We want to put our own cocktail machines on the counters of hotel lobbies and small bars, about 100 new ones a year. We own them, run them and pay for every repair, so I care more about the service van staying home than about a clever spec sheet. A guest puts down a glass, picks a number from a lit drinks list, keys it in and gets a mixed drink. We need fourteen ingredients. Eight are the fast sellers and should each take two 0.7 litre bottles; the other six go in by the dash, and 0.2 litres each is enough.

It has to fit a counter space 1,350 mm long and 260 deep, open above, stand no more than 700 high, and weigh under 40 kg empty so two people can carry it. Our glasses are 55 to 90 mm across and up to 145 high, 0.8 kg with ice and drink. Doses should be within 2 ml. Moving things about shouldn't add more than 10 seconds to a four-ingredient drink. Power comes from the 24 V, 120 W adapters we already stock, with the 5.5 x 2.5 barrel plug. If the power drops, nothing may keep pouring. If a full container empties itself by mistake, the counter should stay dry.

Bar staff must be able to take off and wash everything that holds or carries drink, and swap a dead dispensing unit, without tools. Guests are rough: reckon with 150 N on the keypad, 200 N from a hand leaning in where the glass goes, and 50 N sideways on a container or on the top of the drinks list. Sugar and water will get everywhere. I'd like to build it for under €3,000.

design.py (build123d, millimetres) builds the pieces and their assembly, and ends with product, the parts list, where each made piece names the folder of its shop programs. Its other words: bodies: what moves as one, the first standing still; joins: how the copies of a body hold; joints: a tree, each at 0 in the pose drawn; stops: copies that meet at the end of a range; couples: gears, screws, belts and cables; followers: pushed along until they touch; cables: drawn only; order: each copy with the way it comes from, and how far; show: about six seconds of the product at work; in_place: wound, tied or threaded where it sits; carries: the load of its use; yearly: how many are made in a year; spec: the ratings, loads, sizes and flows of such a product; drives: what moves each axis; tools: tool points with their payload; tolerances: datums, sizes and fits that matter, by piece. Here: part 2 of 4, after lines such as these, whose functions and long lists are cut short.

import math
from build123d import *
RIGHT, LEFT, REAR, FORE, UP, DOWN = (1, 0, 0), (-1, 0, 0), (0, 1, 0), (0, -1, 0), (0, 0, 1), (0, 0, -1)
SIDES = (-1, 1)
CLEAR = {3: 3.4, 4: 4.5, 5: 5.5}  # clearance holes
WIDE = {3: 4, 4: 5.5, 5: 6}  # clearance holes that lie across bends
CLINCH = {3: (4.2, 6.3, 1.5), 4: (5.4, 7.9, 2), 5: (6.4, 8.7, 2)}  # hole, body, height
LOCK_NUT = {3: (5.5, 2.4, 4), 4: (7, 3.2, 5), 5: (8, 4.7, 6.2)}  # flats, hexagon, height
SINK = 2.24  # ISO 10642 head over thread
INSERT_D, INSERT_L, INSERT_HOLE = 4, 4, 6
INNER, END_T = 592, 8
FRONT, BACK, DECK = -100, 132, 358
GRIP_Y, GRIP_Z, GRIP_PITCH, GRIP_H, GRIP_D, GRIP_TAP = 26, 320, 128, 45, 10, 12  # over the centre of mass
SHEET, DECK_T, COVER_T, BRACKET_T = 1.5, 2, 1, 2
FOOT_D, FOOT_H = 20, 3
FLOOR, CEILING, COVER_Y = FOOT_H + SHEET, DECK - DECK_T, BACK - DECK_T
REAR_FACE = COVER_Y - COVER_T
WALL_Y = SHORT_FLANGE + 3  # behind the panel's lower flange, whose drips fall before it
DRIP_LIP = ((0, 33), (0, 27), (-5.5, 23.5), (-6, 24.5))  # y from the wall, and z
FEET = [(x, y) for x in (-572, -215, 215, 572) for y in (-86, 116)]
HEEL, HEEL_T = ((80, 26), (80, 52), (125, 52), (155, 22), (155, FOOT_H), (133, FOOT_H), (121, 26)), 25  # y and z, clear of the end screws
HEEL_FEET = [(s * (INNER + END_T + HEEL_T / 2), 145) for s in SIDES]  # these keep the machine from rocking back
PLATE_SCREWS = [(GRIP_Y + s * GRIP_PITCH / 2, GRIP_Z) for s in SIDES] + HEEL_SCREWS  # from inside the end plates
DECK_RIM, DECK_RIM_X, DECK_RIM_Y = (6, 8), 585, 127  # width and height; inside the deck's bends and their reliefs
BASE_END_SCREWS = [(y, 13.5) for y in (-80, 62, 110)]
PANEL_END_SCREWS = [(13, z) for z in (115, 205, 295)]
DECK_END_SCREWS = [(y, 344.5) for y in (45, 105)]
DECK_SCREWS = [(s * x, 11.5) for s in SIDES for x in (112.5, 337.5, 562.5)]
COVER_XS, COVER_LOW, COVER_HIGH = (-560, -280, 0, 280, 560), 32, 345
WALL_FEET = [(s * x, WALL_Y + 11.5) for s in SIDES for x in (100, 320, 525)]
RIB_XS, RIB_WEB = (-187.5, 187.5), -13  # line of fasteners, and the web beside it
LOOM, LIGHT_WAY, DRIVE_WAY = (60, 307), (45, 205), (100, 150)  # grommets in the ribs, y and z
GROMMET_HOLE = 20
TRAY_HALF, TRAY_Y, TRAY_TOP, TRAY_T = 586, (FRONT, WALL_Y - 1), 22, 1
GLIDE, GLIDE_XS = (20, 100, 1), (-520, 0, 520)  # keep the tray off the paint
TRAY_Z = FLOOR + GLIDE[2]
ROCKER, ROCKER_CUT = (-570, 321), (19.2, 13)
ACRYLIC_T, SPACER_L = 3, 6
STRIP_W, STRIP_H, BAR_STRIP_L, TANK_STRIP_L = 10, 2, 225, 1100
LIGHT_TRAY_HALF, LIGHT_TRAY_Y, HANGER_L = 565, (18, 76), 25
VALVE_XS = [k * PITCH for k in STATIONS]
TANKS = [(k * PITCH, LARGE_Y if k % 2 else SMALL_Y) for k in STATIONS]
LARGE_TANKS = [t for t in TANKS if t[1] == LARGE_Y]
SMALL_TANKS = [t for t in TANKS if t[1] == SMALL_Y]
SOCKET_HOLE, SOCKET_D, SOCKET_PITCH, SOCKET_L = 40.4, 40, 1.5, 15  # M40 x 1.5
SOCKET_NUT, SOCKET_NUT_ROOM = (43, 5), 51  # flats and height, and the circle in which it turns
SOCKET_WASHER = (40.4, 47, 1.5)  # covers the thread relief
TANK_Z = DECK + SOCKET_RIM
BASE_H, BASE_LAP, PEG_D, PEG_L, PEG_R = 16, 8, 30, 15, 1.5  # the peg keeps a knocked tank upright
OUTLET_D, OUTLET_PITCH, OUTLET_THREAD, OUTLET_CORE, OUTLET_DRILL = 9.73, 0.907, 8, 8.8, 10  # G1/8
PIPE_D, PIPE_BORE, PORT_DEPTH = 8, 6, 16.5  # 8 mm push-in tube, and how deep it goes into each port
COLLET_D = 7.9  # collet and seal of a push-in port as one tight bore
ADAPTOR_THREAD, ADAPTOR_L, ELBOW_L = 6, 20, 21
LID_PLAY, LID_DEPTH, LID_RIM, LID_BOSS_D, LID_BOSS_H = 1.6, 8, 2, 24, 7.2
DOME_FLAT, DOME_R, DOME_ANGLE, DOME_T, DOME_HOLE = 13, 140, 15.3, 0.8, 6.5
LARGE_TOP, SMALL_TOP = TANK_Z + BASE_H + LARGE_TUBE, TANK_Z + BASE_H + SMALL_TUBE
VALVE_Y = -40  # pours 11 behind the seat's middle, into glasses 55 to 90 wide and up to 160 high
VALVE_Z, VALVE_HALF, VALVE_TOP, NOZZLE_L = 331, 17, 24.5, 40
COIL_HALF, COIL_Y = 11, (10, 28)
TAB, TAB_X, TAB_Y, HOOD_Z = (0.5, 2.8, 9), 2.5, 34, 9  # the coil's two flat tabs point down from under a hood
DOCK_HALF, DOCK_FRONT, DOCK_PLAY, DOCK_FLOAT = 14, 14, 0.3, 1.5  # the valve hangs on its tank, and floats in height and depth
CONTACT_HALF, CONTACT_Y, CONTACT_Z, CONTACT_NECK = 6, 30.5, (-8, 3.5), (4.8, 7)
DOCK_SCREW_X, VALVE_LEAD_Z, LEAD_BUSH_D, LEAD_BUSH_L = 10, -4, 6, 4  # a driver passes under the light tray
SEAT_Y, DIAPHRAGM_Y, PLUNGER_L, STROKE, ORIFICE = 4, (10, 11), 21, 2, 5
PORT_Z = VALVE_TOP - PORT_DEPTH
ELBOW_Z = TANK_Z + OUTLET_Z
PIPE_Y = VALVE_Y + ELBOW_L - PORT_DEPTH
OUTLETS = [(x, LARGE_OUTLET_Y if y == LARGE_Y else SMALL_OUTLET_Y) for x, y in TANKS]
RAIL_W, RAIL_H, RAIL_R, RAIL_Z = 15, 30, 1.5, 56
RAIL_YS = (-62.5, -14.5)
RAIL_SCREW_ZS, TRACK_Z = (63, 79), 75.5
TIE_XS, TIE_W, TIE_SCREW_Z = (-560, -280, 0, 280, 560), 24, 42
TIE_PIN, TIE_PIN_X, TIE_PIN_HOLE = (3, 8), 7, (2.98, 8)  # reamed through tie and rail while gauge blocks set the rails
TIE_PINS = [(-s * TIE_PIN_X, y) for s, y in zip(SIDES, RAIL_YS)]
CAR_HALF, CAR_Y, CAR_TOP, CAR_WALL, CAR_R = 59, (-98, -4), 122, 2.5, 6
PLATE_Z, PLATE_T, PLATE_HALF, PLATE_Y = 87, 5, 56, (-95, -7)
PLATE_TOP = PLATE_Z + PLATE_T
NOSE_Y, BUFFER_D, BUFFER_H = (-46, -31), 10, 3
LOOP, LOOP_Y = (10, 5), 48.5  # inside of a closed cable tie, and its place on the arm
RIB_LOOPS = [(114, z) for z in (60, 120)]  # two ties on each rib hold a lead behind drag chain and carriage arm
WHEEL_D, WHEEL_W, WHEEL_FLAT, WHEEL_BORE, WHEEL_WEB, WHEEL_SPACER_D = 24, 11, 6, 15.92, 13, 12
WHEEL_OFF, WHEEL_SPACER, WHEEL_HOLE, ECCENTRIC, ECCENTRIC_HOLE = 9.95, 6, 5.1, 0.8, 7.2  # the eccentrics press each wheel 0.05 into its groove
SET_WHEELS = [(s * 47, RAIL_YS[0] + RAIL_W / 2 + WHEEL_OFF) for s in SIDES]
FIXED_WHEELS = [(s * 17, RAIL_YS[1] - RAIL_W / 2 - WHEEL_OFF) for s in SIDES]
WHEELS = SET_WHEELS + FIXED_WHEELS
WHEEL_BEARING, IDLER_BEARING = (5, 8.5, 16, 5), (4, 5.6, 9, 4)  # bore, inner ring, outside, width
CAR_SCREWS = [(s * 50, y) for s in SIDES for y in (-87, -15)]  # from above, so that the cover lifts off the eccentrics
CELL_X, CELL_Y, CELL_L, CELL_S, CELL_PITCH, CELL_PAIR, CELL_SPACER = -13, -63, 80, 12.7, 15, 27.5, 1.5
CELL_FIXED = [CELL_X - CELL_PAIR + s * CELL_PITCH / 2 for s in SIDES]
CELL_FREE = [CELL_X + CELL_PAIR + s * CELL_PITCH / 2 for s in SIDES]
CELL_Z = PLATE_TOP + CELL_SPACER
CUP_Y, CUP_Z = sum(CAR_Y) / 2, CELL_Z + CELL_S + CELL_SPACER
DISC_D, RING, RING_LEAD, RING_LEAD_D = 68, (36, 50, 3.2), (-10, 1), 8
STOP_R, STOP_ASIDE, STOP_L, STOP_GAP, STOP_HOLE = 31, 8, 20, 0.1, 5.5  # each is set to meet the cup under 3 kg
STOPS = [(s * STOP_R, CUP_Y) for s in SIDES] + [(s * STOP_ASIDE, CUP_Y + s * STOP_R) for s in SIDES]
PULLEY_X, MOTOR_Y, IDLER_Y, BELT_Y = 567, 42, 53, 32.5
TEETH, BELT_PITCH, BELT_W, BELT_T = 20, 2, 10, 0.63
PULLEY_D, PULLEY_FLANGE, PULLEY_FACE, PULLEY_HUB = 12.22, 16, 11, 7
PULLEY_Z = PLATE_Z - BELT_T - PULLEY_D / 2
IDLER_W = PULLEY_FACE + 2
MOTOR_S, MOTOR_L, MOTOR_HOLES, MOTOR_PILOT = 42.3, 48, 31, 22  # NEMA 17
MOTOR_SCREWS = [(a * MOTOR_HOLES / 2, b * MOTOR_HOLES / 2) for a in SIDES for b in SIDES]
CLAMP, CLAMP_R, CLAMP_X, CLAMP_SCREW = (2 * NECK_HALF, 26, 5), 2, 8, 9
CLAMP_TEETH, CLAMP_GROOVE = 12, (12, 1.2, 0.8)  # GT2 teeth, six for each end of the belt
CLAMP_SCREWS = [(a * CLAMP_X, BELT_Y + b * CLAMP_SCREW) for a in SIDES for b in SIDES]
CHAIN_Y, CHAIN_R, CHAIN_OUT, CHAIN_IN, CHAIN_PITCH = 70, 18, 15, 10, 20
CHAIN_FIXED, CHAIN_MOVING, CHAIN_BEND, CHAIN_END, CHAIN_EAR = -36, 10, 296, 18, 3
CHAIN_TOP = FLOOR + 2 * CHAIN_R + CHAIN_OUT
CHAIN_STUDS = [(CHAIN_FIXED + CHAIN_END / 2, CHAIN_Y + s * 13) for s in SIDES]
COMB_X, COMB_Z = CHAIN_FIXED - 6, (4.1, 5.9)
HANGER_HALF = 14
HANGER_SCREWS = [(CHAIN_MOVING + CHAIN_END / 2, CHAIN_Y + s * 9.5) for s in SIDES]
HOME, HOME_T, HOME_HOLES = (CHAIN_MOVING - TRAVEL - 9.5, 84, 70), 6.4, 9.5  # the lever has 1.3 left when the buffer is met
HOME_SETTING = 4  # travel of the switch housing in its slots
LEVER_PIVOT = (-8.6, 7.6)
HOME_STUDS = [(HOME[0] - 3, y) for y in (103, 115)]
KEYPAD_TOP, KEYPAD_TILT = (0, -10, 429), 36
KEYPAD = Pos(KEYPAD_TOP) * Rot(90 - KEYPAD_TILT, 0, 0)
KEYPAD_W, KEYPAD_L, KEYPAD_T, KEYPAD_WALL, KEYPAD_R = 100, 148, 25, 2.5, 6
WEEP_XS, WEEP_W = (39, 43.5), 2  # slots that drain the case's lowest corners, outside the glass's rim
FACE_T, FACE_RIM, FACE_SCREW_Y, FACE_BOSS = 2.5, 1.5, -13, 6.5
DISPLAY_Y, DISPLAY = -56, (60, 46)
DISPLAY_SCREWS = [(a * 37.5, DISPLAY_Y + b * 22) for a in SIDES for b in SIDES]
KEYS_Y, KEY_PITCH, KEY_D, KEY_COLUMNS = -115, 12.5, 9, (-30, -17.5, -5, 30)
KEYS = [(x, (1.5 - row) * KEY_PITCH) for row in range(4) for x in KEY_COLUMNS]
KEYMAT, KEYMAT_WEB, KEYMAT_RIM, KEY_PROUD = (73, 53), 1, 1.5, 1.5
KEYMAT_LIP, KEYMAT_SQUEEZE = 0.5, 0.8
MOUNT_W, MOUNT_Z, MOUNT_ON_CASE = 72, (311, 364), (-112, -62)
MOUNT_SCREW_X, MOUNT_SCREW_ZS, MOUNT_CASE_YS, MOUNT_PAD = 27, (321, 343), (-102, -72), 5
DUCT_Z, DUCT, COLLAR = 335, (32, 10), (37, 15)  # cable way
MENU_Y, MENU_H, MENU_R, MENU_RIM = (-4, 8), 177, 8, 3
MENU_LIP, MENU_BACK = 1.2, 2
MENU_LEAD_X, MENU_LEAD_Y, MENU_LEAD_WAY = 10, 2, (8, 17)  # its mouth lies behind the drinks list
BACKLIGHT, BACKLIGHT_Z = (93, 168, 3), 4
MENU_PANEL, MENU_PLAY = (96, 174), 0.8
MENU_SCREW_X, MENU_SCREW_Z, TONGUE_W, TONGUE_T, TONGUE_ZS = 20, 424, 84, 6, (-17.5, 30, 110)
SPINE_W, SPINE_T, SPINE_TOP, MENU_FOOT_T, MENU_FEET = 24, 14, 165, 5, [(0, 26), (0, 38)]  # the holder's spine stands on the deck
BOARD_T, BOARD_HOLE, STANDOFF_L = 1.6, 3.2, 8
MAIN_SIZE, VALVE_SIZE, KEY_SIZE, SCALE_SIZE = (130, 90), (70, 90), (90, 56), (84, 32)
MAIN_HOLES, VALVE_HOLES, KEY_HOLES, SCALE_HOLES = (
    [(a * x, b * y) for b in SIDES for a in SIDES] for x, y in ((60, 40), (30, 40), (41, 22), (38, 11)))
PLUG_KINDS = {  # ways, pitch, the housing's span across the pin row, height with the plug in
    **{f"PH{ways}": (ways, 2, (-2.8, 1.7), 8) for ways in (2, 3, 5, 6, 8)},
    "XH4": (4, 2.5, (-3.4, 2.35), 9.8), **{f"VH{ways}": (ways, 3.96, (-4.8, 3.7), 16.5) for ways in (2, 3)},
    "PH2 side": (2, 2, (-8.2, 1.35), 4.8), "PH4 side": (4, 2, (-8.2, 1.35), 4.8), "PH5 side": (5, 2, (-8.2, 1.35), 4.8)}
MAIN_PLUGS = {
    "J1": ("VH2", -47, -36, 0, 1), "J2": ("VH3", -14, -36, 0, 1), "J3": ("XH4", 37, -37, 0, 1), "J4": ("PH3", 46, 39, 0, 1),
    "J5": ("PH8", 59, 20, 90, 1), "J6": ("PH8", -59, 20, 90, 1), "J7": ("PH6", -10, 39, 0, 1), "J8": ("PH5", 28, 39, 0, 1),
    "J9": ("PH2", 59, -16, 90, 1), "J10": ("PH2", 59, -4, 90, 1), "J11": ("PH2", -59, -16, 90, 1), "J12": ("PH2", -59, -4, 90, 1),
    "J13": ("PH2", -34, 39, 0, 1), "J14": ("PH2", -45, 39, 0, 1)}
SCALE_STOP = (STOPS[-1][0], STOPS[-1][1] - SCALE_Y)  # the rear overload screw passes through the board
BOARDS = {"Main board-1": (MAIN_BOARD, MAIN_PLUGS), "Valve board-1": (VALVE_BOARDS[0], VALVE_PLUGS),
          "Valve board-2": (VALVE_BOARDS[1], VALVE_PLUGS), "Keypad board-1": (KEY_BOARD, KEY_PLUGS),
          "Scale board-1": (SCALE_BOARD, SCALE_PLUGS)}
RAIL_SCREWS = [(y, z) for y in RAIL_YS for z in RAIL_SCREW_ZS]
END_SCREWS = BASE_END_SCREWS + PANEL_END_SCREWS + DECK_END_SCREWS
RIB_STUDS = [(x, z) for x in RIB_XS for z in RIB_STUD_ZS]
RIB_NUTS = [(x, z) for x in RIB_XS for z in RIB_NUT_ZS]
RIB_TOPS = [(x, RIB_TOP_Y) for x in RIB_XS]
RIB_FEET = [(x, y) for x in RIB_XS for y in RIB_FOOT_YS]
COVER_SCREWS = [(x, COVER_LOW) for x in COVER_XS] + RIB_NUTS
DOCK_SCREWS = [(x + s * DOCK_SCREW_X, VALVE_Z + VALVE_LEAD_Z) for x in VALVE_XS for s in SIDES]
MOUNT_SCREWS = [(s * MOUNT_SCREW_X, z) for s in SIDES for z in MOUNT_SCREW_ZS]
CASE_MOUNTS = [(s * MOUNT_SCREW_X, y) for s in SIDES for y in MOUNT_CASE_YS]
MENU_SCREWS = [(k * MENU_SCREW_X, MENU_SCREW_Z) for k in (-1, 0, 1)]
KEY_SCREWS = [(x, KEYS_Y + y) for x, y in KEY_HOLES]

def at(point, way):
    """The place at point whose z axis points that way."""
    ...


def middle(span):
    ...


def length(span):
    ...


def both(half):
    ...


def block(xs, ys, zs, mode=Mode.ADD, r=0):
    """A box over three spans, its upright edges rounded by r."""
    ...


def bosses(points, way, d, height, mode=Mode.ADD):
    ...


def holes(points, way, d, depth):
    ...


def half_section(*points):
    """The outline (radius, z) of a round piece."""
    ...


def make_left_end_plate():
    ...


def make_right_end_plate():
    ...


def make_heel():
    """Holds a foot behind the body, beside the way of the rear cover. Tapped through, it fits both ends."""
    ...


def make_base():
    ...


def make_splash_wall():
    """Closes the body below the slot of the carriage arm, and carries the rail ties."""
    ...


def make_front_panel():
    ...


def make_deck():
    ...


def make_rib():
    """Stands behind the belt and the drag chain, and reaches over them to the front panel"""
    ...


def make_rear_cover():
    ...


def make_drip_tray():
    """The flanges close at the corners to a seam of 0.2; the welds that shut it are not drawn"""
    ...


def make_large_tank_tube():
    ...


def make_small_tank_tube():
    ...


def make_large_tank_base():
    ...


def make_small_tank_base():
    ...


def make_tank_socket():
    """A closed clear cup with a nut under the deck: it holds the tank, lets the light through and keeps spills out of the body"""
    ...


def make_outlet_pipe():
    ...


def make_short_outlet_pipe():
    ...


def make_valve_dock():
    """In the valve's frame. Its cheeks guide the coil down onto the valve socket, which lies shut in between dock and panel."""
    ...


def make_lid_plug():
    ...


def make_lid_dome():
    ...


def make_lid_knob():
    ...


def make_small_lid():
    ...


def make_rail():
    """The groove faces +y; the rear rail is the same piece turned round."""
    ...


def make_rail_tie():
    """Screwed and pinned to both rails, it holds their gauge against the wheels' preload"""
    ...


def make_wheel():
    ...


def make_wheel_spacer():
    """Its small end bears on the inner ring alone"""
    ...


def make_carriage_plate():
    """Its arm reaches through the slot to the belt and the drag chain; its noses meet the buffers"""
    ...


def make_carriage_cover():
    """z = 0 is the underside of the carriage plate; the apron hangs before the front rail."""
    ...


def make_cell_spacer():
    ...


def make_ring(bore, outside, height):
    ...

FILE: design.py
def make_belt_clamp():
    with BuildPart() as clamp:
        block(both(CLAMP[0] / 2), both(CLAMP[1] / 2), (-CLAMP[2], 0), r=CLAMP_R)
        with BuildSketch():
            with GridLocations(BELT_PITCH, 0, CLAMP_TEETH, 1):
                SlotOverall(*CLAMP_GROOVE[:2], rotation=90)
        extrude(amount=-CLAMP_GROOVE[2], mode=Mode.SUBTRACT)
        holes([(x, y - BELT_Y, 0) for x, y in CLAMP_SCREWS], DOWN, 3, CLAMP[2])
    return clamp.part


def make_chain_hanger():
    """Carries the moving end of the drag chain; its left face works the home switch."""
    high = PLATE_Z - CHAIN_TOP
    with BuildPart() as hanger:
        block((0, CHAIN_END), both(HANGER_HALF), (0, high), r=1)
        block((3, CHAIN_END - 3), both(5), (0, high), Mode.SUBTRACT, 2)
        holes([(x - CHAIN_MOVING, y - CHAIN_Y, 0) for x, y in HANGER_SCREWS], UP, WIDE[3], high)
    return hanger.part


def make_switch_housing():
    """A post with a hood round the home switch. The origin lies on the floor under the switch's screws."""
    z, xs = HOME[2] - FLOOR, (-12, 6)
    with BuildPart() as housing:
        block(xs, (0, 10), (0, z + 13))
        block((-2, xs[1]), (-HOME_T, 0), (z - 13, z + 13))
        block(xs, (-HOME_T, 0), (z - 10.4, z + 10.4), Mode.SUBTRACT)
        block(xs, (0, 38), (0, CHAIN_EAR))
        fillet(housing.edges().filter_by(Axis.X).filter_by(lambda e: (e.center() - Vector(middle(xs), 10, CHAIN_EAR)).length < 1), 4)
        with BuildSketch():
            with Locations(*[(x - HOME[0], y - HOME[1]) for x, y in HOME_STUDS]):
                SlotCenterToCenter(HOME_SETTING, WIDE[3])
        extrude(amount=CHAIN_EAR, mode=Mode.SUBTRACT)
        holes([(0, 0, z + s * HOME_HOLES / 2) for s in SIDES], REAR, 1.7, 10)
    return housing.part


# Keypad and drinks list

def on_keypad(point):
    """A point of the machine in the keypad's frame."""
    return (KEYPAD.inverse() * Pos(point)).position


def make_keypad_case():
    tilt = math.radians(KEYPAD_TILT)
    rearward = (0, math.sin(tilt), -math.cos(tilt))
    ridge = on_keypad((0, MENU_Y[1], KEYPAD_TOP[2]))
    heel = ridge.Y - (KEYPAD_T + ridge.Z) / math.tan(tilt)
    half, floor, low = KEYPAD_W / 2, KEYPAD_WALL - KEYPAD_T, 3.5 - KEYPAD_L
    posts = [(x, y, -KEYPAD_T) for x, y in KEY_SCREWS[:2]]
    with BuildPart() as case:
        with BuildSketch(Plane.YZ):
            Polygon((0, 0), (-KEYPAD_L, 0), (-KEYPAD_L, -KEYPAD_T), (heel, -KEYPAD_T), (ridge.Y, ridge.Z), align=None)
        extrude(amount=half, both=True)
        fillet(case.edges().filter_by(Axis.Z).group_by(Axis.Y)[0], KEYPAD_R)
        block(both(half - FACE_RIM), (FACE_RIM - KEYPAD_L, -FACE_RIM), (-FACE_T, 0), Mode.SUBTRACT, KEYPAD_R - FACE_RIM)
        block(both(half - 3.5), (low, -6), (floor, 0), Mode.SUBTRACT, 2.5)
        bosses([(0, FACE_SCREW_Y, floor)], UP, 9, -floor - FACE_T)
        holes([(0, FACE_SCREW_Y, -FACE_T)], DOWN, INSERT_D, INSERT_HOLE)
        bosses(posts, UP, 10, KEYPAD_T - FACE_BOSS - BOARD_T)
        holes(posts, UP, WIDE[3], KEYPAD_T - FACE_BOSS)
        holes(posts, UP, 6.6, KEYPAD_WALL)
        for s in SIDES:
            block((s * (MOUNT_SCREW_X - 7), s * (half - 1)), MOUNT_ON_CASE, (floor, MOUNT_PAD - KEYPAD_T), r=2)
            block((s * (half - 7.5), s * (half - 1)), (DISPLAY_Y - 29, DISPLAY_Y + 29), (floor, -FACE_T), r=1)  # backs the face beside the display
            block([s * x for x in WEEP_XS], (low, low + WEEP_W), (-KEYPAD_T, floor), Mode.SUBTRACT)
        holes([(x, y, -KEYPAD_T) for x, y in CASE_MOUNTS], UP, WIDE[3], MOUNT_PAD)
        holes([on_keypad((x, MENU_Y[1], z)) for x, z in MENU_SCREWS], -Vector(rearward), INSERT_D, INSERT_HOLE)
        with BuildSketch(Plane(on_keypad((0, -38, DUCT_Z)), RIGHT, rearward)):
            SlotOverall(*DUCT)
        extrude(amount=-20, mode=Mode.SUBTRACT)
        holes([on_keypad((MENU_LEAD_X, MENU_LEAD_Y, KEYPAD_TOP[2]))], (0, -math.cos(tilt), -math.sin(tilt)), *MENU_LEAD_WAY)  # way to the menu light
    return case.part


def make_keypad_face():
    rim = FACE_RIM + 0.4
    posts = [(x, y, -FACE_BOSS) for x, y in DISPLAY_SCREWS + KEY_SCREWS]
    with BuildPart() as face:
        with BuildSketch():
            with Locations((0, -KEYPAD_L / 2)):
                RectangleRounded(KEYPAD_W - 2 * rim, KEYPAD_L - 2 * rim, KEYPAD_R - rim)
            with Locations((0, DISPLAY_Y)):
                Rectangle(DISPLAY[0] + 1, DISPLAY[1] + 1, mode=Mode.SUBTRACT)
            with Locations((0, KEYS_Y)), Locations(*KEYS):
                Circle(KEY_D / 2 + 0.3, mode=Mode.SUBTRACT)
            with Locations((0, FACE_SCREW_Y)):
                Circle(WIDE[3] / 2, mode=Mode.SUBTRACT)
        extrude(amount=-FACE_T)
        bosses(posts, UP, 2 * INSERT_D, FACE_BOSS - FACE_T)
        holes(posts, UP, INSERT_D, INSERT_L + 1.2)
    return face.part


def make_key_mat():
    """Sixteen translucent keys on a web; a thin lip under its rim seals on the board, z = 0, and the web clears the switches by 0.5."""
    top = FACE_BOSS - FACE_T
    x, y = KEYMAT[0] / 2, KEYMAT[1] / 2
    with BuildPart() as mat:
        block(both(x), both(y), (-KEYMAT_SQUEEZE, top), r=3)
        block(both(x - KEYMAT_RIM), both(y - KEYMAT_RIM), (-KEYMAT_SQUEEZE, top - KEYMAT_WEB), Mode.SUBTRACT, 1.5)
        block(both(x - KEYMAT_LIP), both(y - KEYMAT_LIP), (-KEYMAT_SQUEEZE, 1), Mode.SUBTRACT, 3 - KEYMAT_LIP)
        bosses([(a, b, top) for a, b in KEYS], UP, KEY_D, FACE_T + KEY_PROUD)
        fillet(mat.edges().group_by(Axis.Z)[-1], 0.6)
    return mat.part


def make_keypad_bracket():
    low, high = [(KEYPAD * Pos(0, y, -KEYPAD_T)).position for y in MOUNT_ON_CASE]
    seats = [KEYPAD * Pos(x, y, -KEYPAD_T) for x, y in CASE_MOUNTS]
    with BuildPart() as mount:
        with BuildSketch(Plane.YZ) as side:
            with BuildLine():
                Polyline((low.Y, low.Z), (high.Y, high.Z), (0, high.Z), (0, MOUNT_Z[0]))
                TangentArc((0, MOUNT_Z[0]), (low.Y, low.Z), tangent=(-1, 0))
            make_face()
            fillet(side.vertices().group_by(Axis.Y)[-1].sort_by(Axis.X)[-1], 8)
        extrude(amount=MOUNT_W / 2, both=True)
        with BuildSketch(Plane.YZ):
            add(side.sketch_local)
            offset(amount=-KEYPAD_WALL, mode=Mode.INTERSECT)
        extrude(amount=MOUNT_SCREW_X - 5, both=True, mode=Mode.SUBTRACT)  # hollow between the cheeks that take the inserts
        with BuildSketch(Plane.XZ):
            with Locations((0, DUCT_Z)):
                SlotOverall(*COLLAR)  # locates in the panel and guards the cable from its edge
        extrude(amount=-2 * SHEET)
        with BuildSketch(Plane.XZ):
            with Locations((0, DUCT_Z)):
                SlotOverall(*DUCT)
        extrude(amount=MOUNT_W, both=True, mode=Mode.SUBTRACT)
        holes([(x, 0, z) for x, z in MOUNT_SCREWS], FORE, INSERT_D, INSERT_HOLE)
        with Locations(*seats):
            Hole(INSERT_D / 2, INSERT_HOLE)
    return mount.part


def arch(width, height, r):
    """An upright rectangle on z = 0 with its top corners rounded."""
    with BuildSketch() as outline:
        Rectangle(width, height, align=(Align.CENTER, Align.MIN))
        fillet(outline.vertices().group_by(Axis.Y)[-1], r)
    return outline.sketch


def make_menu_holder():
    """A shallow light box, its face on y = 0. The panel slides in from below, and the keypad case shuts it in."""
    deep, (foot, knee, tip), sole = length(MENU_Y), TONGUE_ZS, DECK - KEYPAD_TOP[2]
    feet = [(x, y - MENU_Y[0], sole) for x, y in MENU_FEET]
    with BuildPart() as holder:
        extrude(Plane.XZ * arch(KEYPAD_W, MENU_H, MENU_R), amount=-deep)
        extrude(Plane.XZ * arch(KEYPAD_W - 2 * MENU_RIM, MENU_H - MENU_RIM - 1, MENU_R - MENU_RIM), amount=MENU_BACK - deep, mode=Mode.SUBTRACT)
        extrude(Plane.XZ.offset(-MENU_LIP) * arch(MENU_PANEL[0] + MENU_PLAY, MENU_PANEL[1] + MENU_PLAY, MENU_R - 2), amount=-ACRYLIC_T - MENU_PLAY, mode=Mode.SUBTRACT)
        with BuildSketch(Plane.YZ):
            Polygon((deep, foot), (deep + TONGUE_T, foot), (deep + TONGUE_T, knee), (deep, tip), align=None)
        extrude(amount=TONGUE_W / 2, both=True)
        with BuildSketch(Plane.YZ) as spine:
            toe, ankle = feet[-1][1] + 7, Vector(deep + 8, sole + MENU_FOOT_T)
            Polygon((deep, sole), (toe, sole), (toe, ankle.Y), ankle, (deep + SPINE_T, foot), (deep + SPINE_T, knee), (deep, SPINE_TOP), align=None)
            fillet(spine.vertices().sort_by_distance(ankle)[0], 3)
        extrude(amount=SPINE_W / 2, both=True)
        block(both(KEYPAD_W / 2), (0, deep), (0, 0.5), Mode.SUBTRACT)  # the foot sets the height
        holes(feet, UP, WIDE[4], MENU_FOOT_T)
        holes([(x, deep, z - KEYPAD_TOP[2]) for x, z in MENU_SCREWS], REAR, WIDE[3], TONGUE_T)
        holes([(0, deep + TONGUE_T, MENU_SCREW_Z - KEYPAD_TOP[2])], REAR, 7, SPINE_T)
    return holder.part


def make_menu_panel():
    with BuildPart() as panel:
        extrude(arch(*MENU_PANEL, MENU_R - 2), amount=ACRYLIC_T)
    return panel.part


# Boards

def make_board(size, screws, others=(), d=1.7):
    with BuildPart() as board:
        with BuildSketch():
            Rectangle(*size)
            with Locations(*screws):
                Circle(BOARD_HOLE / 2, mode=Mode.SUBTRACT)
            for place in others:
                with Locations(place):
                    Circle(d / 2, mode=Mode.SUBTRACT)
        extrude(amount=BOARD_T)
    return board.part


def make_main_board():
    power_plugs = [(x, y, *PLUG_KINDS[kind][:2]) for kind, x, y, *_ in MAIN_PLUGS.values() if kind.startswith("VH")]
    return make_board(MAIN_SIZE, MAIN_HOLES, [(x + (pin - (ways - 1) / 2) * pitch, y) for x, y, ways, pitch in power_plugs for pin in range(ways)])


def make_valve_board():
    return make_board(VALVE_SIZE, VALVE_HOLES)


def make_keypad_board():
    return make_board(KEY_SIZE, KEY_HOLES)


def make_scale_board():
    return make_board(SCALE_SIZE, SCALE_HOLES, [SCALE_STOP], STOP_HOLE)


# Bought units

def make_valve():
    """The origin lies on the line of flow: inlet above, nozzle below, coil toward the panel."""
    zs, face = both(VALVE_HALF), -19
    with BuildPart() as valve:
        revolve(half_section((0, -NOZZLE_L), (3.2, -NOZZLE_L), (3.2, 1.5 - NOZZLE_L), (8.5, 6 - NOZZLE_L), (8.5, -VALVE_HALF), (9.5, -VALVE_HALF), (9.5, VALVE_HALF),
                             (8, VALVE_HALF + 1), (8, VALVE_TOP - 2), (6.5, VALVE_TOP - 2), (6.5, VALVE_TOP), (0, VALVE_TOP)), Axis.Z)
        block(both(7.5), (-9, COIL_Y[0]), both(VALVE_HALF - 2))
        block(both(COIL_HALF), (face + 4, -8), zs, r=1)
        block(both(COIL_HALF - 0.6), (face + 2, -9), both(VALVE_HALF - 0.6))  # the seam behind the front cap
        block(both(COIL_HALF), (face, face + 3.2), zs, r=1.5)
        bosses([(a * 7, face, b * 13) for a in SIDES for b in SIDES], FORE, 3.6, 0.8)  # the cap's screws
        bosses([(0, face, 0)], FORE, 5, 1)
        holes([(0, face - 1, 0)], REAR, 2.2, 1.5)
        block(both(COIL_HALF), COIL_Y, zs, r=2)
        block(both(COIL_HALF), (COIL_Y[0], -VALVE_Y - DOCK_FLOAT), (HOOD_Z, VALVE_HALF), r=2)
        with Locations(*[(s * TAB_X, TAB_Y, HOOD_Z - TAB[2] / 2) for s in SIDES]):
            Box(*TAB)
        holes([(0, 0, PORT_Z)], UP, COLLET_D, PORT_DEPTH)  # 8 mm push-in port
        holes([(0, 0, PORT_Z)], DOWN, PIPE_BORE, 3)
        holes([(0, 0, PORT_Z - 2.6)], REAR, 4.2, 9)
        holes([(0, SEAT_Y, 0)], REAR, 12, DIAPHRAGM_Y[0] - SEAT_Y)
        holes([(0, DIAPHRAGM_Y[0], 0)], REAR, 3.06, length(DIAPHRAGM_Y))  # the diaphragm that keeps the armature dry is drawn as a wall
        holes([(0, DIAPHRAGM_Y[1], 0)], REAR, 10, SEAT_Y + PLUNGER_L + STROKE - DIAPHRAGM_Y[1])
        holes([(0, y, 0) for y in (DIAPHRAGM_Y[1] + 1, SEAT_Y + PLUNGER_L + 1)], DOWN, 1.5, VALVE_HALF)  # vents of the armature's room
        holes([(0, SEAT_Y, 0)], FORE, ORIFICE, SEAT_Y + 3)
        holes([(0, 0, 0)], DOWN, ORIFICE - 0.2, NOZZLE_L)
    return valve.part


def make_valve_plunger():
    with BuildPart() as plunger:
        bosses([(0, SEAT_Y, 0)], REAR, 6.5, 3)
        bosses([(0, SEAT_Y, 0)], REAR, 3, PLUNGER_L)
        bosses([(0, SEAT_Y + PLUNGER_L, 0)], FORE, 9.8, 13)
    return plunger.part


def make_valve_socket():
    """In the valve's frame. Its two slots, whose sprung contacts are drawn as their walls, are wider and deeper than the tabs"""
    back, top = -VALVE_Y, HOOD_Z - DOCK_FLOAT
    with BuildPart() as socket:
        block(both(CONTACT_HALF), (CONTACT_Y + 1.5, back), CONTACT_Z)
        block(both(CONTACT_NECK[0]), (CONTACT_Y, CONTACT_Y + CONTACT_NECK[1]), (CONTACT_Z[0], top))
        bosses([(0, back, VALVE_LEAD_Z)], REAR, LEAD_BUSH_D, LEAD_BUSH_L)
        with Locations(*[(s * TAB_X, TAB_Y, top) for s in SIDES]):
            Box(TAB[0], TAB[1] + 2 * DOCK_FLOAT, 2 * TAB[2], mode=Mode.SUBTRACT)
    return socket.part


def make_elbow():
    """Its stem plugs into the valve, and its collet grips the outlet pipe."""
    stem, stop, shoulder = ELBOW_Z - VALVE_Z - PORT_Z, ELBOW_L - PORT_DEPTH, 10
    with BuildPart() as elbow:
        revolve(half_section((0, -stem), (PIPE_D / 2, -stem), (PIPE_D / 2, -shoulder), (7.8, -shoulder), (8.8, 1 - shoulder), (8.8, 6.5), (7.5, 8), (0, 8)), Axis.Z)
        bosses([(0, -12, 0)], REAR, 14, 20)
        fillet(elbow.edges().group_by(Axis.Y)[0], 3)
        block(both(10), both(1), (1 - shoulder, 6))  # ribs
        bosses([(0, 8, 0)], REAR, 17, ELBOW_L - 11)
        bosses([(0, ELBOW_L, 0)], FORE, 13, 3)
        holes([(0, stop, 0)], REAR, COLLET_D, PORT_DEPTH)  # 8 mm push-in port
        holes([(0, 0, 0)], REAR, PIPE_BORE - 0.2, stop)
        holes([(0, 0, 3.5)], DOWN, PIPE_BORE, stem + 4)
    return elbow.part


def make_outlet_adaptor():
    """z = 0 is the face that seals on the tank base."""
    with BuildPart() as adaptor:
        with BuildSketch():
            RegularPolygon(7, 6, major_radius=False)
        extrude(amount=5)
        bosses([(0, 0, 0)], UP, 13.8, ADAPTOR_L - 2.5)
        bosses([(0, 0, 0)], UP, 12, ADAPTOR_L)
        bosses([(0, 0, 0)], DOWN, OUTLET_D, ADAPTOR_THREAD)  # G1/8
        holes([(0, 0, ADAPTOR_L)], DOWN, COLLET_D, PORT_DEPTH)  # 8 mm push-in port
        Hole(PIPE_BORE / 2)
    return adaptor.part


def make_drip_lip():
    """Leads what runs down the splash wall over the rim of the tray"""
    with BuildPart() as lip:
        with BuildSketch(Plane.YZ):
            Polygon(*DRIP_LIP, align=None)
        extrude(amount=TRAY_HALF - 2 * TRAY_T, both=True)
    return lip.part


def make_deck_rim():
    """Dams the deck's back and ends, so that a leak runs off at the front, over the tray"""
    w, high = DECK_RIM
    with BuildPart() as rim:
        block(both(DECK_RIM_X), (-30, DECK_RIM_Y), (0, high), r=10 + w)
        block(both(DECK_RIM_X - w), (-30, DECK_RIM_Y - w), (0, high), Mode.SUBTRACT, 10)
        block(both(DECK_RIM_X), (-30, 0), (0, high), Mode.SUBTRACT)
    return rim.part


def make_grip():
    """A bow of round bar, tapped in both feet; z points out from the end plate."""
    x, z, r = GRIP_PITCH / 2, GRIP_H - GRIP_D / 2, 1.5 * GRIP_D
    with BuildPart() as grip:
        with BuildLine(Plane.XZ):
            Line((-x, 0), (-x, z - r))
            CenterArc((r - x, z - r), r, 180, -90)
            Line((r - x, z), (x - r, z))
            CenterArc((x - r, z - r), r, 90, -90)
            Line((x, z - r), (x, 0))
        with BuildSketch(Plane((-x, 0, 0), RIGHT, UP)):
            Circle(GRIP_D / 2)
        sweep()
        holes([(s * x, 0, 0) for s in SIDES], UP, 5, GRIP_TAP)
    return grip.part


def make_tray_glide():
    with BuildPart() as glide:
        block(both(GLIDE[0] / 2), both(GLIDE[1] / 2), (0, GLIDE[2]))
    return glide.part


def make_menu_backlight():
    with BuildPart() as light:
        extrude(arch(*BACKLIGHT[:2], MENU_R - MENU_RIM), amount=BACKLIGHT[2])
    return light.part


def make_motor():
    with BuildPart() as motor:
        block(both(MOTOR_S / 2), both(MOTOR_S / 2), (-MOTOR_L, 0))
        chamfer(motor.edges().filter_by(Axis.Z), 4.5)
        bosses([(0, 0, 0)], UP, MOTOR_PILOT, 2)
        block(both(6), (MOTOR_S / 2, MOTOR_S / 2 + 3), (1 - MOTOR_L, 9 - MOTOR_L))  # lead outlet
        holes([(0, 0, 2)], DOWN, 5.1, 42)
        holes([(x, y, 0) for x, y in MOTOR_SCREWS], DOWN, 3, 4.5)
    return motor.part


def make_motor_shaft():
    with BuildPart() as shaft:
        bosses([(0, 0, 24)], DOWN, 5, 63.9)
        chamfer(shaft.edges().group_by(Axis.Z)[-1], 0.3)
        block(both(3), (2, 3), (9, 24), Mode.SUBTRACT)
    return shaft.part


def toothed_rim(z):
    """Twenty GT2 teeth between two flanges, from z up."""
    with BuildSketch(Plane.XY.offset(z + 1)) as teeth:
        Circle(PULLEY_D / 2)
        with PolarLocations(PULLEY_D / 2, TEETH, 9):
            SlotOverall(1.5, 1.2, mode=Mode.SUBTRACT)
    extrude(teeth.sketch, amount=PULLEY_FACE)
    bosses([(0, 0, z), (0, 0, z + 1 + PULLEY_FACE)], UP, PULLEY_FLANGE, 1)


def make_pulley():
    with BuildPart() as pulley:
        toothed_rim(PULLEY_HUB)
        bosses([(0, 0, 0)], UP, PULLEY_FLANGE, PULLEY_HUB)
        Hole(2.5)
        holes([(0, 0, PULLEY_HUB / 2)], REAR, 3, PULLEY_FLANGE)
    return pulley.part


def make_idler():
    with BuildPart() as idler:
        toothed_rim(0)
        Hole(4)
        holes([(0, 0, 0), (0, 0, IDLER_W - IDLER_BEARING[3])], UP, IDLER_BEARING[2] - 0.01, IDLER_BEARING[3])
    return idler.part


def make_belt():
    """Drawn without its teeth; its two ends meet in the clamp"""
    with BuildPart() as belt:
        with BuildSketch(Plane.XZ):
            SlotCenterToCenter(2 * PULLEY_X, PULLEY_D + 2 * BELT_T)
            SlotCenterToCenter(2 * PULLEY_X, PULLEY_D, mode=Mode.SUBTRACT)
        extrude(amount=BELT_W / 2, both=True)
    return belt.part


def chain_side(thick):
    """The drag chain from the side, so thick about its line of pivots."""
    low, t = CHAIN_OUT / 2, thick / 2
    high = low + 2 * CHAIN_R
    with BuildSketch(Plane.XZ) as side:
        with BuildLine():
            Polyline((CHAIN_BEND, low + t), (CHAIN_FIXED, low + t), (CHAIN_FIXED, low - t), (CHAIN_BEND, low - t))
            Polyline((CHAIN_BEND, high + t), (CHAIN_MOVING + CHAIN_END, high + t), (CHAIN_MOVING + CHAIN_END, high - t), (CHAIN_BEND, high - t))
            for s in SIDES:
                CenterArc((CHAIN_BEND, low + CHAIN_R), CHAIN_R + s * t, -90, 180)
        make_face()
    return side.sketch


def make_drag_chain():
    """Its links are drawn as one piece, at mid travel"""
    top = CHAIN_TOP - FLOOR
    links = (CHAIN_BEND - CHAIN_MOVING - CHAIN_END) // CHAIN_PITCH
    with BuildPart() as chain:
        extrude(chain_side(CHAIN_OUT), amount=CHAIN_OUT / 2, both=True)
        block((CHAIN_FIXED, CHAIN_FIXED + CHAIN_END), both(18), (0, CHAIN_EAR), r=3)
        extrude(chain_side(CHAIN_IN), amount=CHAIN_IN / 2, both=True, mode=Mode.SUBTRACT)
        block((COMB_X - 6, CHAIN_FIXED + 3), both(CHAIN_OUT / 2), COMB_Z)
        for s in SIDES:
            block((COMB_X - 1.5, COMB_X + 1.5), (s * LOOP[0] / 2, s * CHAIN_OUT), COMB_Z, Mode.SUBTRACT)
        with BuildSketch():
            with Locations((CHAIN_BEND - links * CHAIN_PITCH / 2, 0)), GridLocations(CHAIN_PITCH, 0, links, 1):
                Rectangle(CHAIN_PITCH / 2, CHAIN_IN)  # open between the links' cross bars
        extrude(amount=top, mode=Mode.SUBTRACT)
        holes([(CHAIN_BEND - k * CHAIN_PITCH, -CHAIN_OUT / 2, z) for k in range(links) for z in (CHAIN_OUT / 2, top - CHAIN_OUT / 2)], REAR, 4, CHAIN_OUT)  # pivots
        holes([(x, y - CHAIN_Y, 0) for x, y in CHAIN_STUDS], UP, CLEAR[3], CHAIN_EAR)
    return chain.part


def make_chain_end():
    """The chain's moving end bracket, with two captive nuts."""
    xs = (CHAIN_MOVING, CHAIN_MOVING + CHAIN_END)
    with BuildPart() as end:
        block(xs, both(CHAIN_OUT / 2), (-CHAIN_OUT, 0))
        block(xs, both(HANGER_HALF), (-8, 0), r=3)
        block(xs, both(CHAIN_IN / 2), (-(CHAIN_OUT + CHAIN_IN) / 2, (CHAIN_IN - CHAIN_OUT) / 2), Mode.SUBTRACT)
        holes([(x, y - CHAIN_Y, 0) for x, y in HANGER_SCREWS], DOWN, 3, 8)
    return end.part


def make_load_cell():
    with BuildPart() as cell:
        block(both(CELL_L / 2), both(CELL_S / 2), (0, CELL_S))
        holes([(s * 8, -CELL_S / 2, CELL_S / 2) for s in SIDES], REAR, 11, CELL_S)
        block(both(8), both(CELL_S / 2), (CELL_S / 2 - 2.5, CELL_S / 2 + 2.5), Mode.SUBTRACT)
        holes([(x - CELL_X, 0, 0) for x in CELL_FIXED], UP, 5, CELL_S)
        holes([(x - CELL_X, 0, 0) for x in CELL_FREE], UP, 4, CELL_S)
    return cell.part


def make_light_ring():
    with BuildPart() as ring:
        bosses([(0, 0, 0)], UP, RING[1], RING[2] / 2)
        Hole(RING[0] / 2)
        with BuildSketch():
            with PolarLocations((RING[0] + RING[1]) / 4, 12):
                Rectangle(5, 5)
        extrude(amount=RING[2])
    return ring.part


def make_led_strip(long):
    with BuildPart() as strip:
        block(both(long / 2), both(STRIP_W / 2), (0, STRIP_H))
        fillet(strip.edges().filter_by(Axis.X).group_by(Axis.Z)[-1], 1.5)
    return strip.part


def make_display_screen():
    with BuildPart() as screen:
        block(both(33), both(26), (0, FACE_BOSS - FACE_T - 0.3))
        block(both(DISPLAY[0] / 2), both(DISPLAY[1] / 2), (0, FACE_BOSS - 0.2))
    return screen.part


def make_display_board():
    with BuildPart() as board:
        block(both(41), both(27), (-BOARD_T, 0), r=2)
        block((-26, -14), (-26, -20), (-BOARD_T - 4.8, -BOARD_T))
        holes([(x, y - DISPLAY_Y, 0) for x, y in DISPLAY_SCREWS], DOWN, 3.5, BOARD_T)
    return board.part


def make_plug(kind):
    """A board header with its keyed plug pushed home; the origin is the middle of the pin row."""
    ways, pitch, across, high = PLUG_KINDS[kind]
    half = (ways + 1) * pitch / 2 - (2 if kind.startswith("VH") else 0.05)
    with BuildPart() as plug:
        if kind.endswith("side"):
            block(both(half), (across[0] + 2, across[1]), (0, high))
            block(both(half - 0.5), across, (0.5, high - 0.5))
        else:
            block(both(half), across, (0, high - 2))
            block(both(half - 0.5), (across[0] + 0.5, across[1] - 0.5), (0, high))
            block(both(pitch / 2), (across[1] - 0.5, across[1]), (2, high), Mode.SUBTRACT)  # keyway
    return plug.part


def make_home_switch():
    with BuildPart() as case:
        block(both(9.9), (-2.9, 7.3), (0, HOME_T))
        holes([(s * HOME_HOLES / 2, 0, 0) for s in SIDES], UP, 2.35, HOME_T)
        holes([(*LEVER_PIVOT, 1.3)], UP, 1.3, 3.8)
        for x in (-8, 0.8, 8):
            block((x - 0.25, x + 0.25), (-9.3, -2.9), (1.6, 4.8))
    return case.part


def make_home_lever():
    with BuildPart() as lever:
        with Locations(Pos(*LEVER_PIVOT, HOME_T / 2) * Rot(0, 0, 12.5)):
            Cylinder(0.6, 3.6)
            Box(16, 0.3, 3.6, align=(Align.MIN, Align.CENTER, Align.CENTER))
    return lever.part


def make_main_switch():
    x, y = ROCKER_CUT[0] / 2 - 0.1, ROCKER_CUT[1] / 2 - 0.1
    with BuildPart() as housing:
        block(both(10.5), both(7.5), (0, 2), r=1)
        block(both(x), both(y), (-12.5, 0))
        with BuildSketch(Plane.XZ):
            Polygon((-x, -7), (x, -7), (x + 0.6, -SHEET), (-x - 0.6, -SHEET), align=None)  # snap barbs
        extrude(amount=3, both=True)
        block(both(7.8), both(5.1), (-4, 2), Mode.SUBTRACT)
        holes([(0, -6, 0.5)], REAR, 2.1, 12)
        for tab in (0, 7):
            block((tab - 0.4, tab + 0.4), both(2.4), (-20, -12.5))
    return housing.part


def make_rocker():
    with BuildPart() as rocker:
        with BuildSketch(Plane.XZ):
            with Locations(Pos(0, 0.5) * Rot(0, 0, 10)):
                Polygon((-7, -2), (7, -2), (7, 4), (0, 2.8), (-7, 4), align=None)
        extrude(amount=5, both=True)
        bosses([(0, -5.9, 0.5)], REAR, 2, 11.8)
    return rocker.part


def make_supply_socket():
    with BuildPart() as socket:
        revolve(half_section((0, -14), (6, -14), (6, 0), (6.9, 0), (6.9, 1.5), (6.4, 2), (3.15, 2), (3.15, -8), (1.2, -8), (1.2, 1), (0, 1)), Axis.Z)
        bosses([(0, 0, -14)], DOWN, 10, 4.5)  # the lead is moulded on
    return socket.part


def make_eccentric_spacer():
    """The bore is the z axis; hexagon and spigot lie off it."""
    with BuildPart() as spacer:
        bosses([(0, 0, 0)], UP, 8, 1)
        with BuildSketch(Plane.XY.offset(1)):
            with Locations((ECCENTRIC, 0)):
                RegularPolygon(5, 6, major_radius=False)
        extrude(amount=WHEEL_SPACER - 1)
        bosses([(ECCENTRIC, 0, WHEEL_SPACER)], UP, ECCENTRIC_HOLE - 0.1, 2.5)
        Hole(2.55)
    return spacer.part


# Standard parts

def hex_socket(top, flats, depth):
    with BuildSketch(Plane.XY.offset(top)) as key:
        RegularPolygon(flats / 2, 6, major_radius=False)
    extrude(key.sketch, amount=-depth, mode=Mode.SUBTRACT)

def make_button_screw(d, long):
    head, high = 0.95 * d, 0.55 * d
    with BuildPart() as screw:
        with BuildSketch(Plane.XZ):
            with BuildLine():
                Polyline((0.39 * d, high), (0, high), (0, -long), (0.38 * d, -long), (d / 2, 0.12 * d - long), (d / 2, 0), (head, 0), (head, 0.15 * high))
                RadiusArc((0.39 * d, high), (head, 0.15 * high), 1.2 * d)
            make_face()
        revolve(axis=Axis.Z)
        hex_socket(high, (d + 1) / 2, 0.35 * d)
    return screw.part


def make_countersunk_screw(d, long):
    with BuildPart() as screw:
        revolve(half_section((0, -long), (0.4 * d, -long), (d / 2, 0.1 * d - long), (d / 2, (1 - SINK) * d / 2), (SINK * d / 2, 0), (0, 0)), Axis.Z)
        hex_socket(0, (d + 1) / 2, 0.38 * d)
    return screw.part


def make_cap_screw(d, long):
    head = 0.75 * d + 0.5
    with BuildPart() as screw:
        revolve(half_section((0, -long), (0.38 * d, -long), (d / 2, 0.12 * d - long), (d / 2, 0), (head, 0), (head, 0.9 * d), (head - 0.1 * d, d), (0, d)), Axis.Z)
        hex_socket(d, d / 2 + 1, 0.55 * d)
    return screw.part


def make_set_screw(d, long):
    with BuildPart() as screw:
        revolve(half_section((0, -long), (0.38 * d, -long), (d / 2, 0.12 * d - long), (d / 2, 0), (0, 0)), Axis.Z)
        hex_socket(0, d / 2, d / 2)
    return screw.part


def make_tapping_screw(d, long):
    r, head, high = d / 2, 0.95 * d, 0.82 * d
    with BuildPart() as screw:
        revolve(half_section((0, -long), (0.1 * d, -long), (r, 0.8 * d - long), (r, 0), (head, 0), (head, r), (0.63 * d, high), (0, high)), Axis.Z)
    return screw.part


def make_dowel(d, long):
    with BuildPart() as pin:
        bosses([(0, 0, 0)], UP, d, long)
        chamfer(pin.edges().filter_by(GeomType.CIRCLE), 0.1 * d)
    return pin.part


def make_nut(d, flats, high):
    with BuildPart() as nut:
        with BuildSketch():
            RegularPolygon(flats / 2, 6, major_radius=False)
            Circle(d / 2, mode=Mode.SUBTRACT)
        extrude(amount=high)
    return nut.part


def make_lock_nut(d):
    flats, hexagon, high = LOCK_NUT[d]
    with BuildPart() as nut:
        add(make_nut(d, flats, high))
        revolve(half_section((0, 0), (flats / 2, 0), (0.6 * flats, 0.08 * flats), (0.6 * flats, hexagon - 0.08 * flats), (0.47 * flats, hexagon),
                             (0.4 * flats, high), (0, high)), Axis.Z, mode=Mode.INTERSECT)
    return nut.part


def make_clinch_nut(d):
    hole, body, high = CLINCH[d]
    with BuildPart() as nut:
        revolve(half_section((d / 2, -0.9), (hole / 2, -0.9), (hole / 2, 0), (body / 2, 0), (body / 2, high), (d / 2, high)), Axis.Z)
    return nut.part


def make_insert():
    with BuildPart() as insert:
        bosses([(0, 0, 0)], DOWN, INSERT_D, INSERT_L)
        Hole(1.5)
    return insert.part


def make_stud(d, long):
    with BuildPart() as stud:
        bosses([(0, 0, 0)], UP, d, long)
        chamfer(stud.edges().group_by(Axis.Z)[-1], 0.12 * d)
    return stud.part


def make_blind_standoff():
    with BuildPart() as standoff:
        bosses([(0, 0, 0)], UP, CLINCH[3][0], HANGER_L)
        holes([(0, 0, HANGER_L)], DOWN, 3, 9)
    return standoff.part


def make_grommet(bore, hole, wall, lip):
    r = hole / 2
    with BuildPart() as grommet:
        revolve(half_section((bore / 2, -lip), (r + lip / 2, -lip), (r + lip + 0.5, 0), (r, 0), (r, wall), (r + lip + 0.5, wall),
                             (r + lip / 2, wall + lip), (bore / 2, wall + lip)), Axis.Z)
    return grommet.part


def make_cable_tie():
    x, z = LOOP[0] / 2, LOOP[1]
    with BuildPart() as tie:
        block(both(x + 1), both(1.25), (-1, z + 1))
        fillet(tie.edges().filter_by(Axis.Y), 1)
        block((0, 4.5), both(2.25), (z, z + 3.5), r=0.5)
        block(both(x), both(2), (0, z), Mode.SUBTRACT)
    return tie.part


def make_rubber_pad(d, high):
    with BuildPart() as pad:
        Cone(0.42 * d, d / 2, high, align=(Align.CENTER, Align.CENTER, Align.MAX))
    return pad.part


def make_inner_ring(bearing):
    return make_ring(bearing[0], bearing[1], bearing[3])


def make_outer_ring(bearing):
    """Balls and seals are drawn as part of this ring"""
    return make_ring(bearing[1] + 0.04, bearing[2], bearing[3])


# Places

MOTOR = Plane((-PULLEY_X, MOTOR_Y, PULLEY_Z), RIGHT, FORE).location
PULLEY = MOTOR * Pos(0, 0, MOTOR_Y - BELT_Y + PULLEY_HUB + IDLER_W / 2) * Rot(0, 180, 0)  # hub outward: the belt pulls close to the bearing
IDLER = Plane((PULLEY_X, BELT_Y + IDLER_W / 2, PULLEY_Z), RIGHT, FORE).location
HOME_SWITCH = Plane(HOME, DOWN, FORE).location
MAIN_SWITCH = Plane((ROCKER[0], 0, ROCKER[1]), RIGHT, FORE).location
MENU = Pos(0, MENU_Y[0], KEYPAD_TOP[2])
WHEEL_SEATS = [Pos(x, y, TRACK_Z + z) for x, y in WHEELS for z in (-WHEEL_W / 2, WHEEL_W / 2 - WHEEL_BEARING[3])]
IDLER_SEATS = [IDLER * Pos(0, 0, z) for z in (0, IDLER_W - IDLER_BEARING[3])]
RIB_TIES = [Plane((x + RIB_WEB + SHEET * (s > 0), y, z), REAR, (-s, 0, 0)).location for s, x in zip(SIDES, RIB_XS) for y, z in RIB_LOOPS]


def facing(x, y, z, way):
    """A flat piece whose length lies along the machine."""
    return Plane((x, y, z), RIGHT, way).location


def plug_place(board, ref):
    place, plugs = BOARDS[board]
    _, x, y, turn, side = plugs[ref]
    return place * Pos(x, y, BOARD_T * (side > 0)) * Rot(0, 0, turn) * Rot(180 * (side < 0), 0, 0)


def plugs_of(kind):
    return [(board, ref) for board, (_, plugs) in BOARDS.items() for ref in plugs if plugs[ref][0] == kind]


def plug_places(kind):
    return [plug_place(*plug) for plug in plugs_of(kind)]


def placed(piece, places):
    return [place * piece for place in places]


if __name__ == "__main__":
    m3x6, m3x10, m4x8 = make_button_screw(3, 6), make_button_screw(3, 10), make_button_screw(4, 8)
    clinch4, clinch5 = make_clinch_nut(4), make_clinch_nut(5)
    nut3, nut4, stud4 = make_lock_nut(3), make_lock_nut(4), make_stud(4, 10)
    insert, spacer, rail = make_insert(), make_ring(3.2, 6, SPACER_L), make_rail()
    assembly = Compound(children=[
        Pos() * make_base(),  # Base-1
        Pos(-INNER, 0, 0) * make_left_end_plate(),  # Left end plate-1
        Pos(INNER, 0, 0) * make_right_end_plate(),  # Right end plate-1
        Pos() * make_splash_wall(),  # Splash wall-1
        Pos() * make_front_panel(),  # Front panel-1
        Pos() * make_deck(),  # Deck-1
        *placed(make_rib(), [Pos(x, 0, 0) for x in RIB_XS]),  # Rib
        Pos(0, COVER_Y, 0) * make_rear_cover(),  # Rear cover-1
        Pos(0, middle(TRAY_Y), TRAY_Z) * make_drip_tray(),  # Drip tray-1
        *placed(make_tray_glide(), [Pos(x, middle(TRAY_Y), FLOOR) for x in GLIDE_XS]),  # Tray glide
        Pos(0, WALL_Y, 0) * make_drip_lip(),  # Drip lip-1
        *placed(make_rubber_pad(FOOT_D, FOOT_H), [Pos(x, y, FOOT_H) for x, y in FEET]),  # Foot
        *placed(make_rubber_pad(BUFFER_D, BUFFER_H), [at((s * INNER, middle(NOSE_Y), PLATE_Z + 1), (s, 0, 0)) for s in SIDES]),  # Buffer
        *placed(make_countersunk_screw(5, 12), [at((s * (INNER + END_T), y, z), (s, 0, 0)) for s in SIDES for y, z in END_SCREWS]),  # End screw
        *placed(make_grip(), [Plane((s * (INNER + END_T), GRIP_Y, GRIP_Z), REAR, (s, 0, 0)).location for s in SIDES]),  # Grip
        *placed(make_heel(), [Pos(s * (INNER + END_T + HEEL_T / 2), 0, 0) for s in SIDES]),  # Heel
        *placed(make_rubber_pad(FOOT_D, FOOT_H), [Pos(x, y, FOOT_H) for x, y in HEEL_FEET]),  # Heel foot
        *placed(make_countersunk_screw(5, 16), [at((s * INNER, y, z), (-s, 0, 0)) for s in SIDES for y, z in PLATE_SCREWS]),  # Plate screw
        Pos(0, 0, DECK) * make_deck_rim(),  # Deck rim-1
        *placed(clinch5, [at((s * (INNER - SHEET), y, z), (-s, 0, 0)) for s in SIDES for y, z in BASE_END_SCREWS]),  # Base end nut
        *placed(clinch5, [at((s * (INNER - SHEET), y, z), (-s, 0, 0)) for s in SIDES for y, z in PANEL_END_SCREWS]),  # Panel end nut
        *placed(clinch5, [at((s * (INNER - DECK_T), y, z), (-s, 0, 0)) for s in SIDES for y, z in DECK_END_SCREWS]),  # Deck end nut
        *placed(m4x8, [Pos(x, y, DECK) for x, y in DECK_SCREWS + RIB_TOPS]),  # Deck screw
        *placed(clinch4, [at((x, y, CEILING - SHEET), DOWN) for x, y in DECK_SCREWS]),  # Panel top nut
        *placed(clinch4, [at((x, y, CEILING - SHEET), DOWN) for x, y in RIB_TOPS]),  # Rib top nut
        *placed(m4x8, [at((x, COVER_Y, z), REAR) for x, z in COVER_SCREWS] + [at((x, BACK, COVER_HIGH), REAR) for x in COVER_XS]),  # Rear screw
        *placed(clinch4, [at((x, REAR_FACE - SHEET, COVER_LOW), FORE) for x in COVER_XS]),  # Base rear nut
        *placed(clinch4, [at((x, REAR_FACE, COVER_HIGH), FORE) for x in COVER_XS]),  # Cover nut
        *placed(clinch4, [at((x, y, CEILING), DOWN) for x, y in MENU_FEET]),  # Menu foot nut
        *placed(clinch4, [at((x, REAR_FACE - SHEET, z), FORE) for x, z in RIB_NUTS]),  # Rib rear nut
        *placed(stud4, [at((x, 0, z), REAR) for x, z in RIB_STUDS]),  # Rib stud
        *placed(nut4, [at((x, 2 * SHEET, z), REAR) for x, z in RIB_STUDS]),  # Rib lock nut
        *placed(m4x8, [at((x, y, FOOT_H), DOWN) for x, y in WALL_FEET + RIB_FEET]),  # Base screw
        *placed(clinch4, [Pos(x, y, FLOOR + SHEET) for x, y in WALL_FEET]),  # Wall foot nut
        *placed(clinch4, [Pos(x, y, FLOOR + SHEET) for x, y in RIB_FEET]),  # Rib foot nut
        *placed(make_grommet(15, GROMMET_HOLE, SHEET, 2), [at((x + RIB_WEB, y, z), RIGHT) for x in RIB_XS for y, z in (LOOM, LIGHT_WAY, DRIVE_WAY)]),  # Grommet

        *placed(make_tank_socket(), [Pos(x, y, DECK) for x, y in TANKS]),  # Tank socket
        *placed(make_ring(*SOCKET_WASHER), [at((x, y, CEILING), DOWN) for x, y in TANKS]),  # Socket washer
        *placed(make_nut(SOCKET_D, *SOCKET_NUT), [facing(x, y, CEILING - SOCKET_WASHER[2], DOWN) * Rot(0, 0, 90) for x, y in TANKS]),  # Socket nut
        *placed(make_large_tank_base(), [Pos(x, y, TANK_Z) for x, y in LARGE_TANKS]),  # Large tank base
        *placed(make_small_tank_base(), [Pos(x, y, TANK_Z) for x, y in SMALL_TANKS]),  # Small tank base
        *placed(make_large_tank_tube(), [Pos(x, y, TANK_Z + BASE_H) for x, y in LARGE_TANKS]),  # Large tank tube
        *placed(make_small_tank_tube(), [Pos(x, y, TANK_Z + BASE_H) for x, y in SMALL_TANKS]),  # Small tank tube
        *placed(make_lid_plug(), [Pos(x, y, LARGE_TOP) for x, y in LARGE_TANKS]),  # Lid plug
        *placed(make_lid_dome(), [Pos(x, y, LARGE_TOP + LID_BOSS_H) for x, y in LARGE_TANKS]),  # Lid dome
        *placed(make_lid_knob(), [Pos(x, y, LARGE_TOP + LID_BOSS_H + DOME_T) for x, y in LARGE_TANKS]),  # Lid knob
        *placed(make_small_lid(), [Pos(x, y, SMALL_TOP) for x, y in SMALL_TANKS]),  # Small lid
        *placed(make_outlet_adaptor(), [facing(x, y, ELBOW_Z, FORE) for x, y in OUTLETS]),  # Outlet adaptor
        *placed(make_outlet_pipe(), [at((x, PIPE_Y, ELBOW_Z), REAR) for x, _ in LARGE_TANKS]),  # Outlet pipe
        *placed(make_short_outlet_pipe(), [at((x, PIPE_Y, ELBOW_Z), REAR) for x, _ in SMALL_TANKS]),  # Short outlet pipe
        *placed(make_elbow(), [Pos(x, VALVE_Y, ELBOW_Z) for x in VALVE_XS]),  # Elbow
        *placed(make_valve(), [Pos(x, VALVE_Y, VALVE_Z) for x in VALVE_XS]),  # Valve
        *placed(make_valve_plunger(), [Pos(x, VALVE_Y, VALVE_Z) for x in VALVE_XS]),  # Valve plunger
        *placed(make_valve_dock(), [Pos(x, VALVE_Y, VALVE_Z) for x in VALVE_XS]),  # Valve dock
        *placed(make_valve_socket(), [Pos(x, VALVE_Y, VALVE_Z) for x in VALVE_XS]),  # Valve socket
        *placed(make_tapping_screw(2.9, 9.5), [at((x, SHEET, z), REAR) for x, z in DOCK_SCREWS]),  # Dock screw

        Pos(0, RAIL_YS[0], RAIL_Z) * rail,  # Rail-1
        Pos(0, RAIL_YS[1], RAIL_Z) * Rot(0, 0, 180) * rail,  # Rail-2
        *placed(make_button_screw(5, 20), [at((s * (INNER + END_T), y, z), (s, 0, 0)) for s in SIDES for y, z in RAIL_SCREWS]),  # Rail screw
        *placed(make_rail_tie(), [Pos(x, 0, RAIL_Z) for x in TIE_XS]),  # Rail tie
        *placed(m4x8, [at((x, y, RAIL_Z - BRACKET_T), DOWN) for x in TIE_XS for y in RAIL_YS]),  # Tie screw
        *placed(make_dowel(*TIE_PIN), [Pos(x + a, y, RAIL_Z - BRACKET_T) for x in TIE_XS for a, y in TIE_PINS]),  # Tie pin
        *placed(m4x8, [at((x, WALL_Y - BRACKET_T, TIE_SCREW_Z), FORE) for x in TIE_XS]),  # Wall screw
        *placed(clinch4, [at((x, WALL_Y + SHEET, TIE_SCREW_Z), REAR) for x in TIE_XS]),  # Wall nut

        Pos(0, 0, PLATE_Z) * make_carriage_plate(),  # Carriage plate-1
        Pos(0, 0, PLATE_Z) * make_carriage_cover(),  # Carriage cover-1
        *placed(make_countersunk_screw(4, 35), [Pos(x, y, CAR_TOP) for x, y in CAR_SCREWS]),  # Carriage screw
        *placed(make_wheel(), [Pos(x, y, TRACK_Z) for x, y in WHEELS]),  # Wheel
        *placed(make_outer_ring(WHEEL_BEARING), WHEEL_SEATS),  # Wheel bearing outer
        *placed(make_inner_ring(WHEEL_BEARING), WHEEL_SEATS),  # Wheel bearing inner
        *placed(make_ring(5.1, 8, 1), [Pos(x, y, TRACK_Z - 0.5) for x, y in WHEELS]),  # Wheel shim
        *placed(make_wheel_spacer(), [Pos(x, y, PLATE_Z - WHEEL_SPACER) for x, y in WHEELS]),  # Wheel spacer
        *placed(make_eccentric_spacer(), [Plane((x, y, PLATE_TOP + WHEEL_SPACER), (x, 0, 0), DOWN).location for x, y in SET_WHEELS]),  # Eccentric spacer
        *placed(make_button_screw(5, 35), [Pos(x, y, PLATE_TOP + WHEEL_SPACER) for x, y in SET_WHEELS]),  # Eccentric bolt
        *placed(make_button_screw(5, 30), [Pos(x, y, PLATE_TOP) for x, y in FIXED_WHEELS]),  # Wheel bolt
        *placed(make_lock_nut(5), [at((x, y, TRACK_Z - WHEEL_W / 2), DOWN) for x, y in WHEELS]),  # Wheel nut
        Pos(CELL_X, CELL_Y, CELL_Z) * make_load_cell(),  # Load cell-1
        *placed(make_cell_spacer(), [Pos(middle(CELL_FIXED), CELL_Y, PLATE_TOP), Pos(middle(CELL_FREE), CELL_Y, CELL_Z + CELL_S)]),  # Cell spacer
        *placed(make_countersunk_screw(5, 16), [at((x, CELL_Y, PLATE_Z), DOWN) for x in CELL_FIXED]),  # Cell screw
        *placed(make_set_screw(4, STOP_L), [at((x, y, CUP_Z - STOP_GAP - STOP_L), DOWN) for x, y in STOPS]),  # Overload screw, thread lock
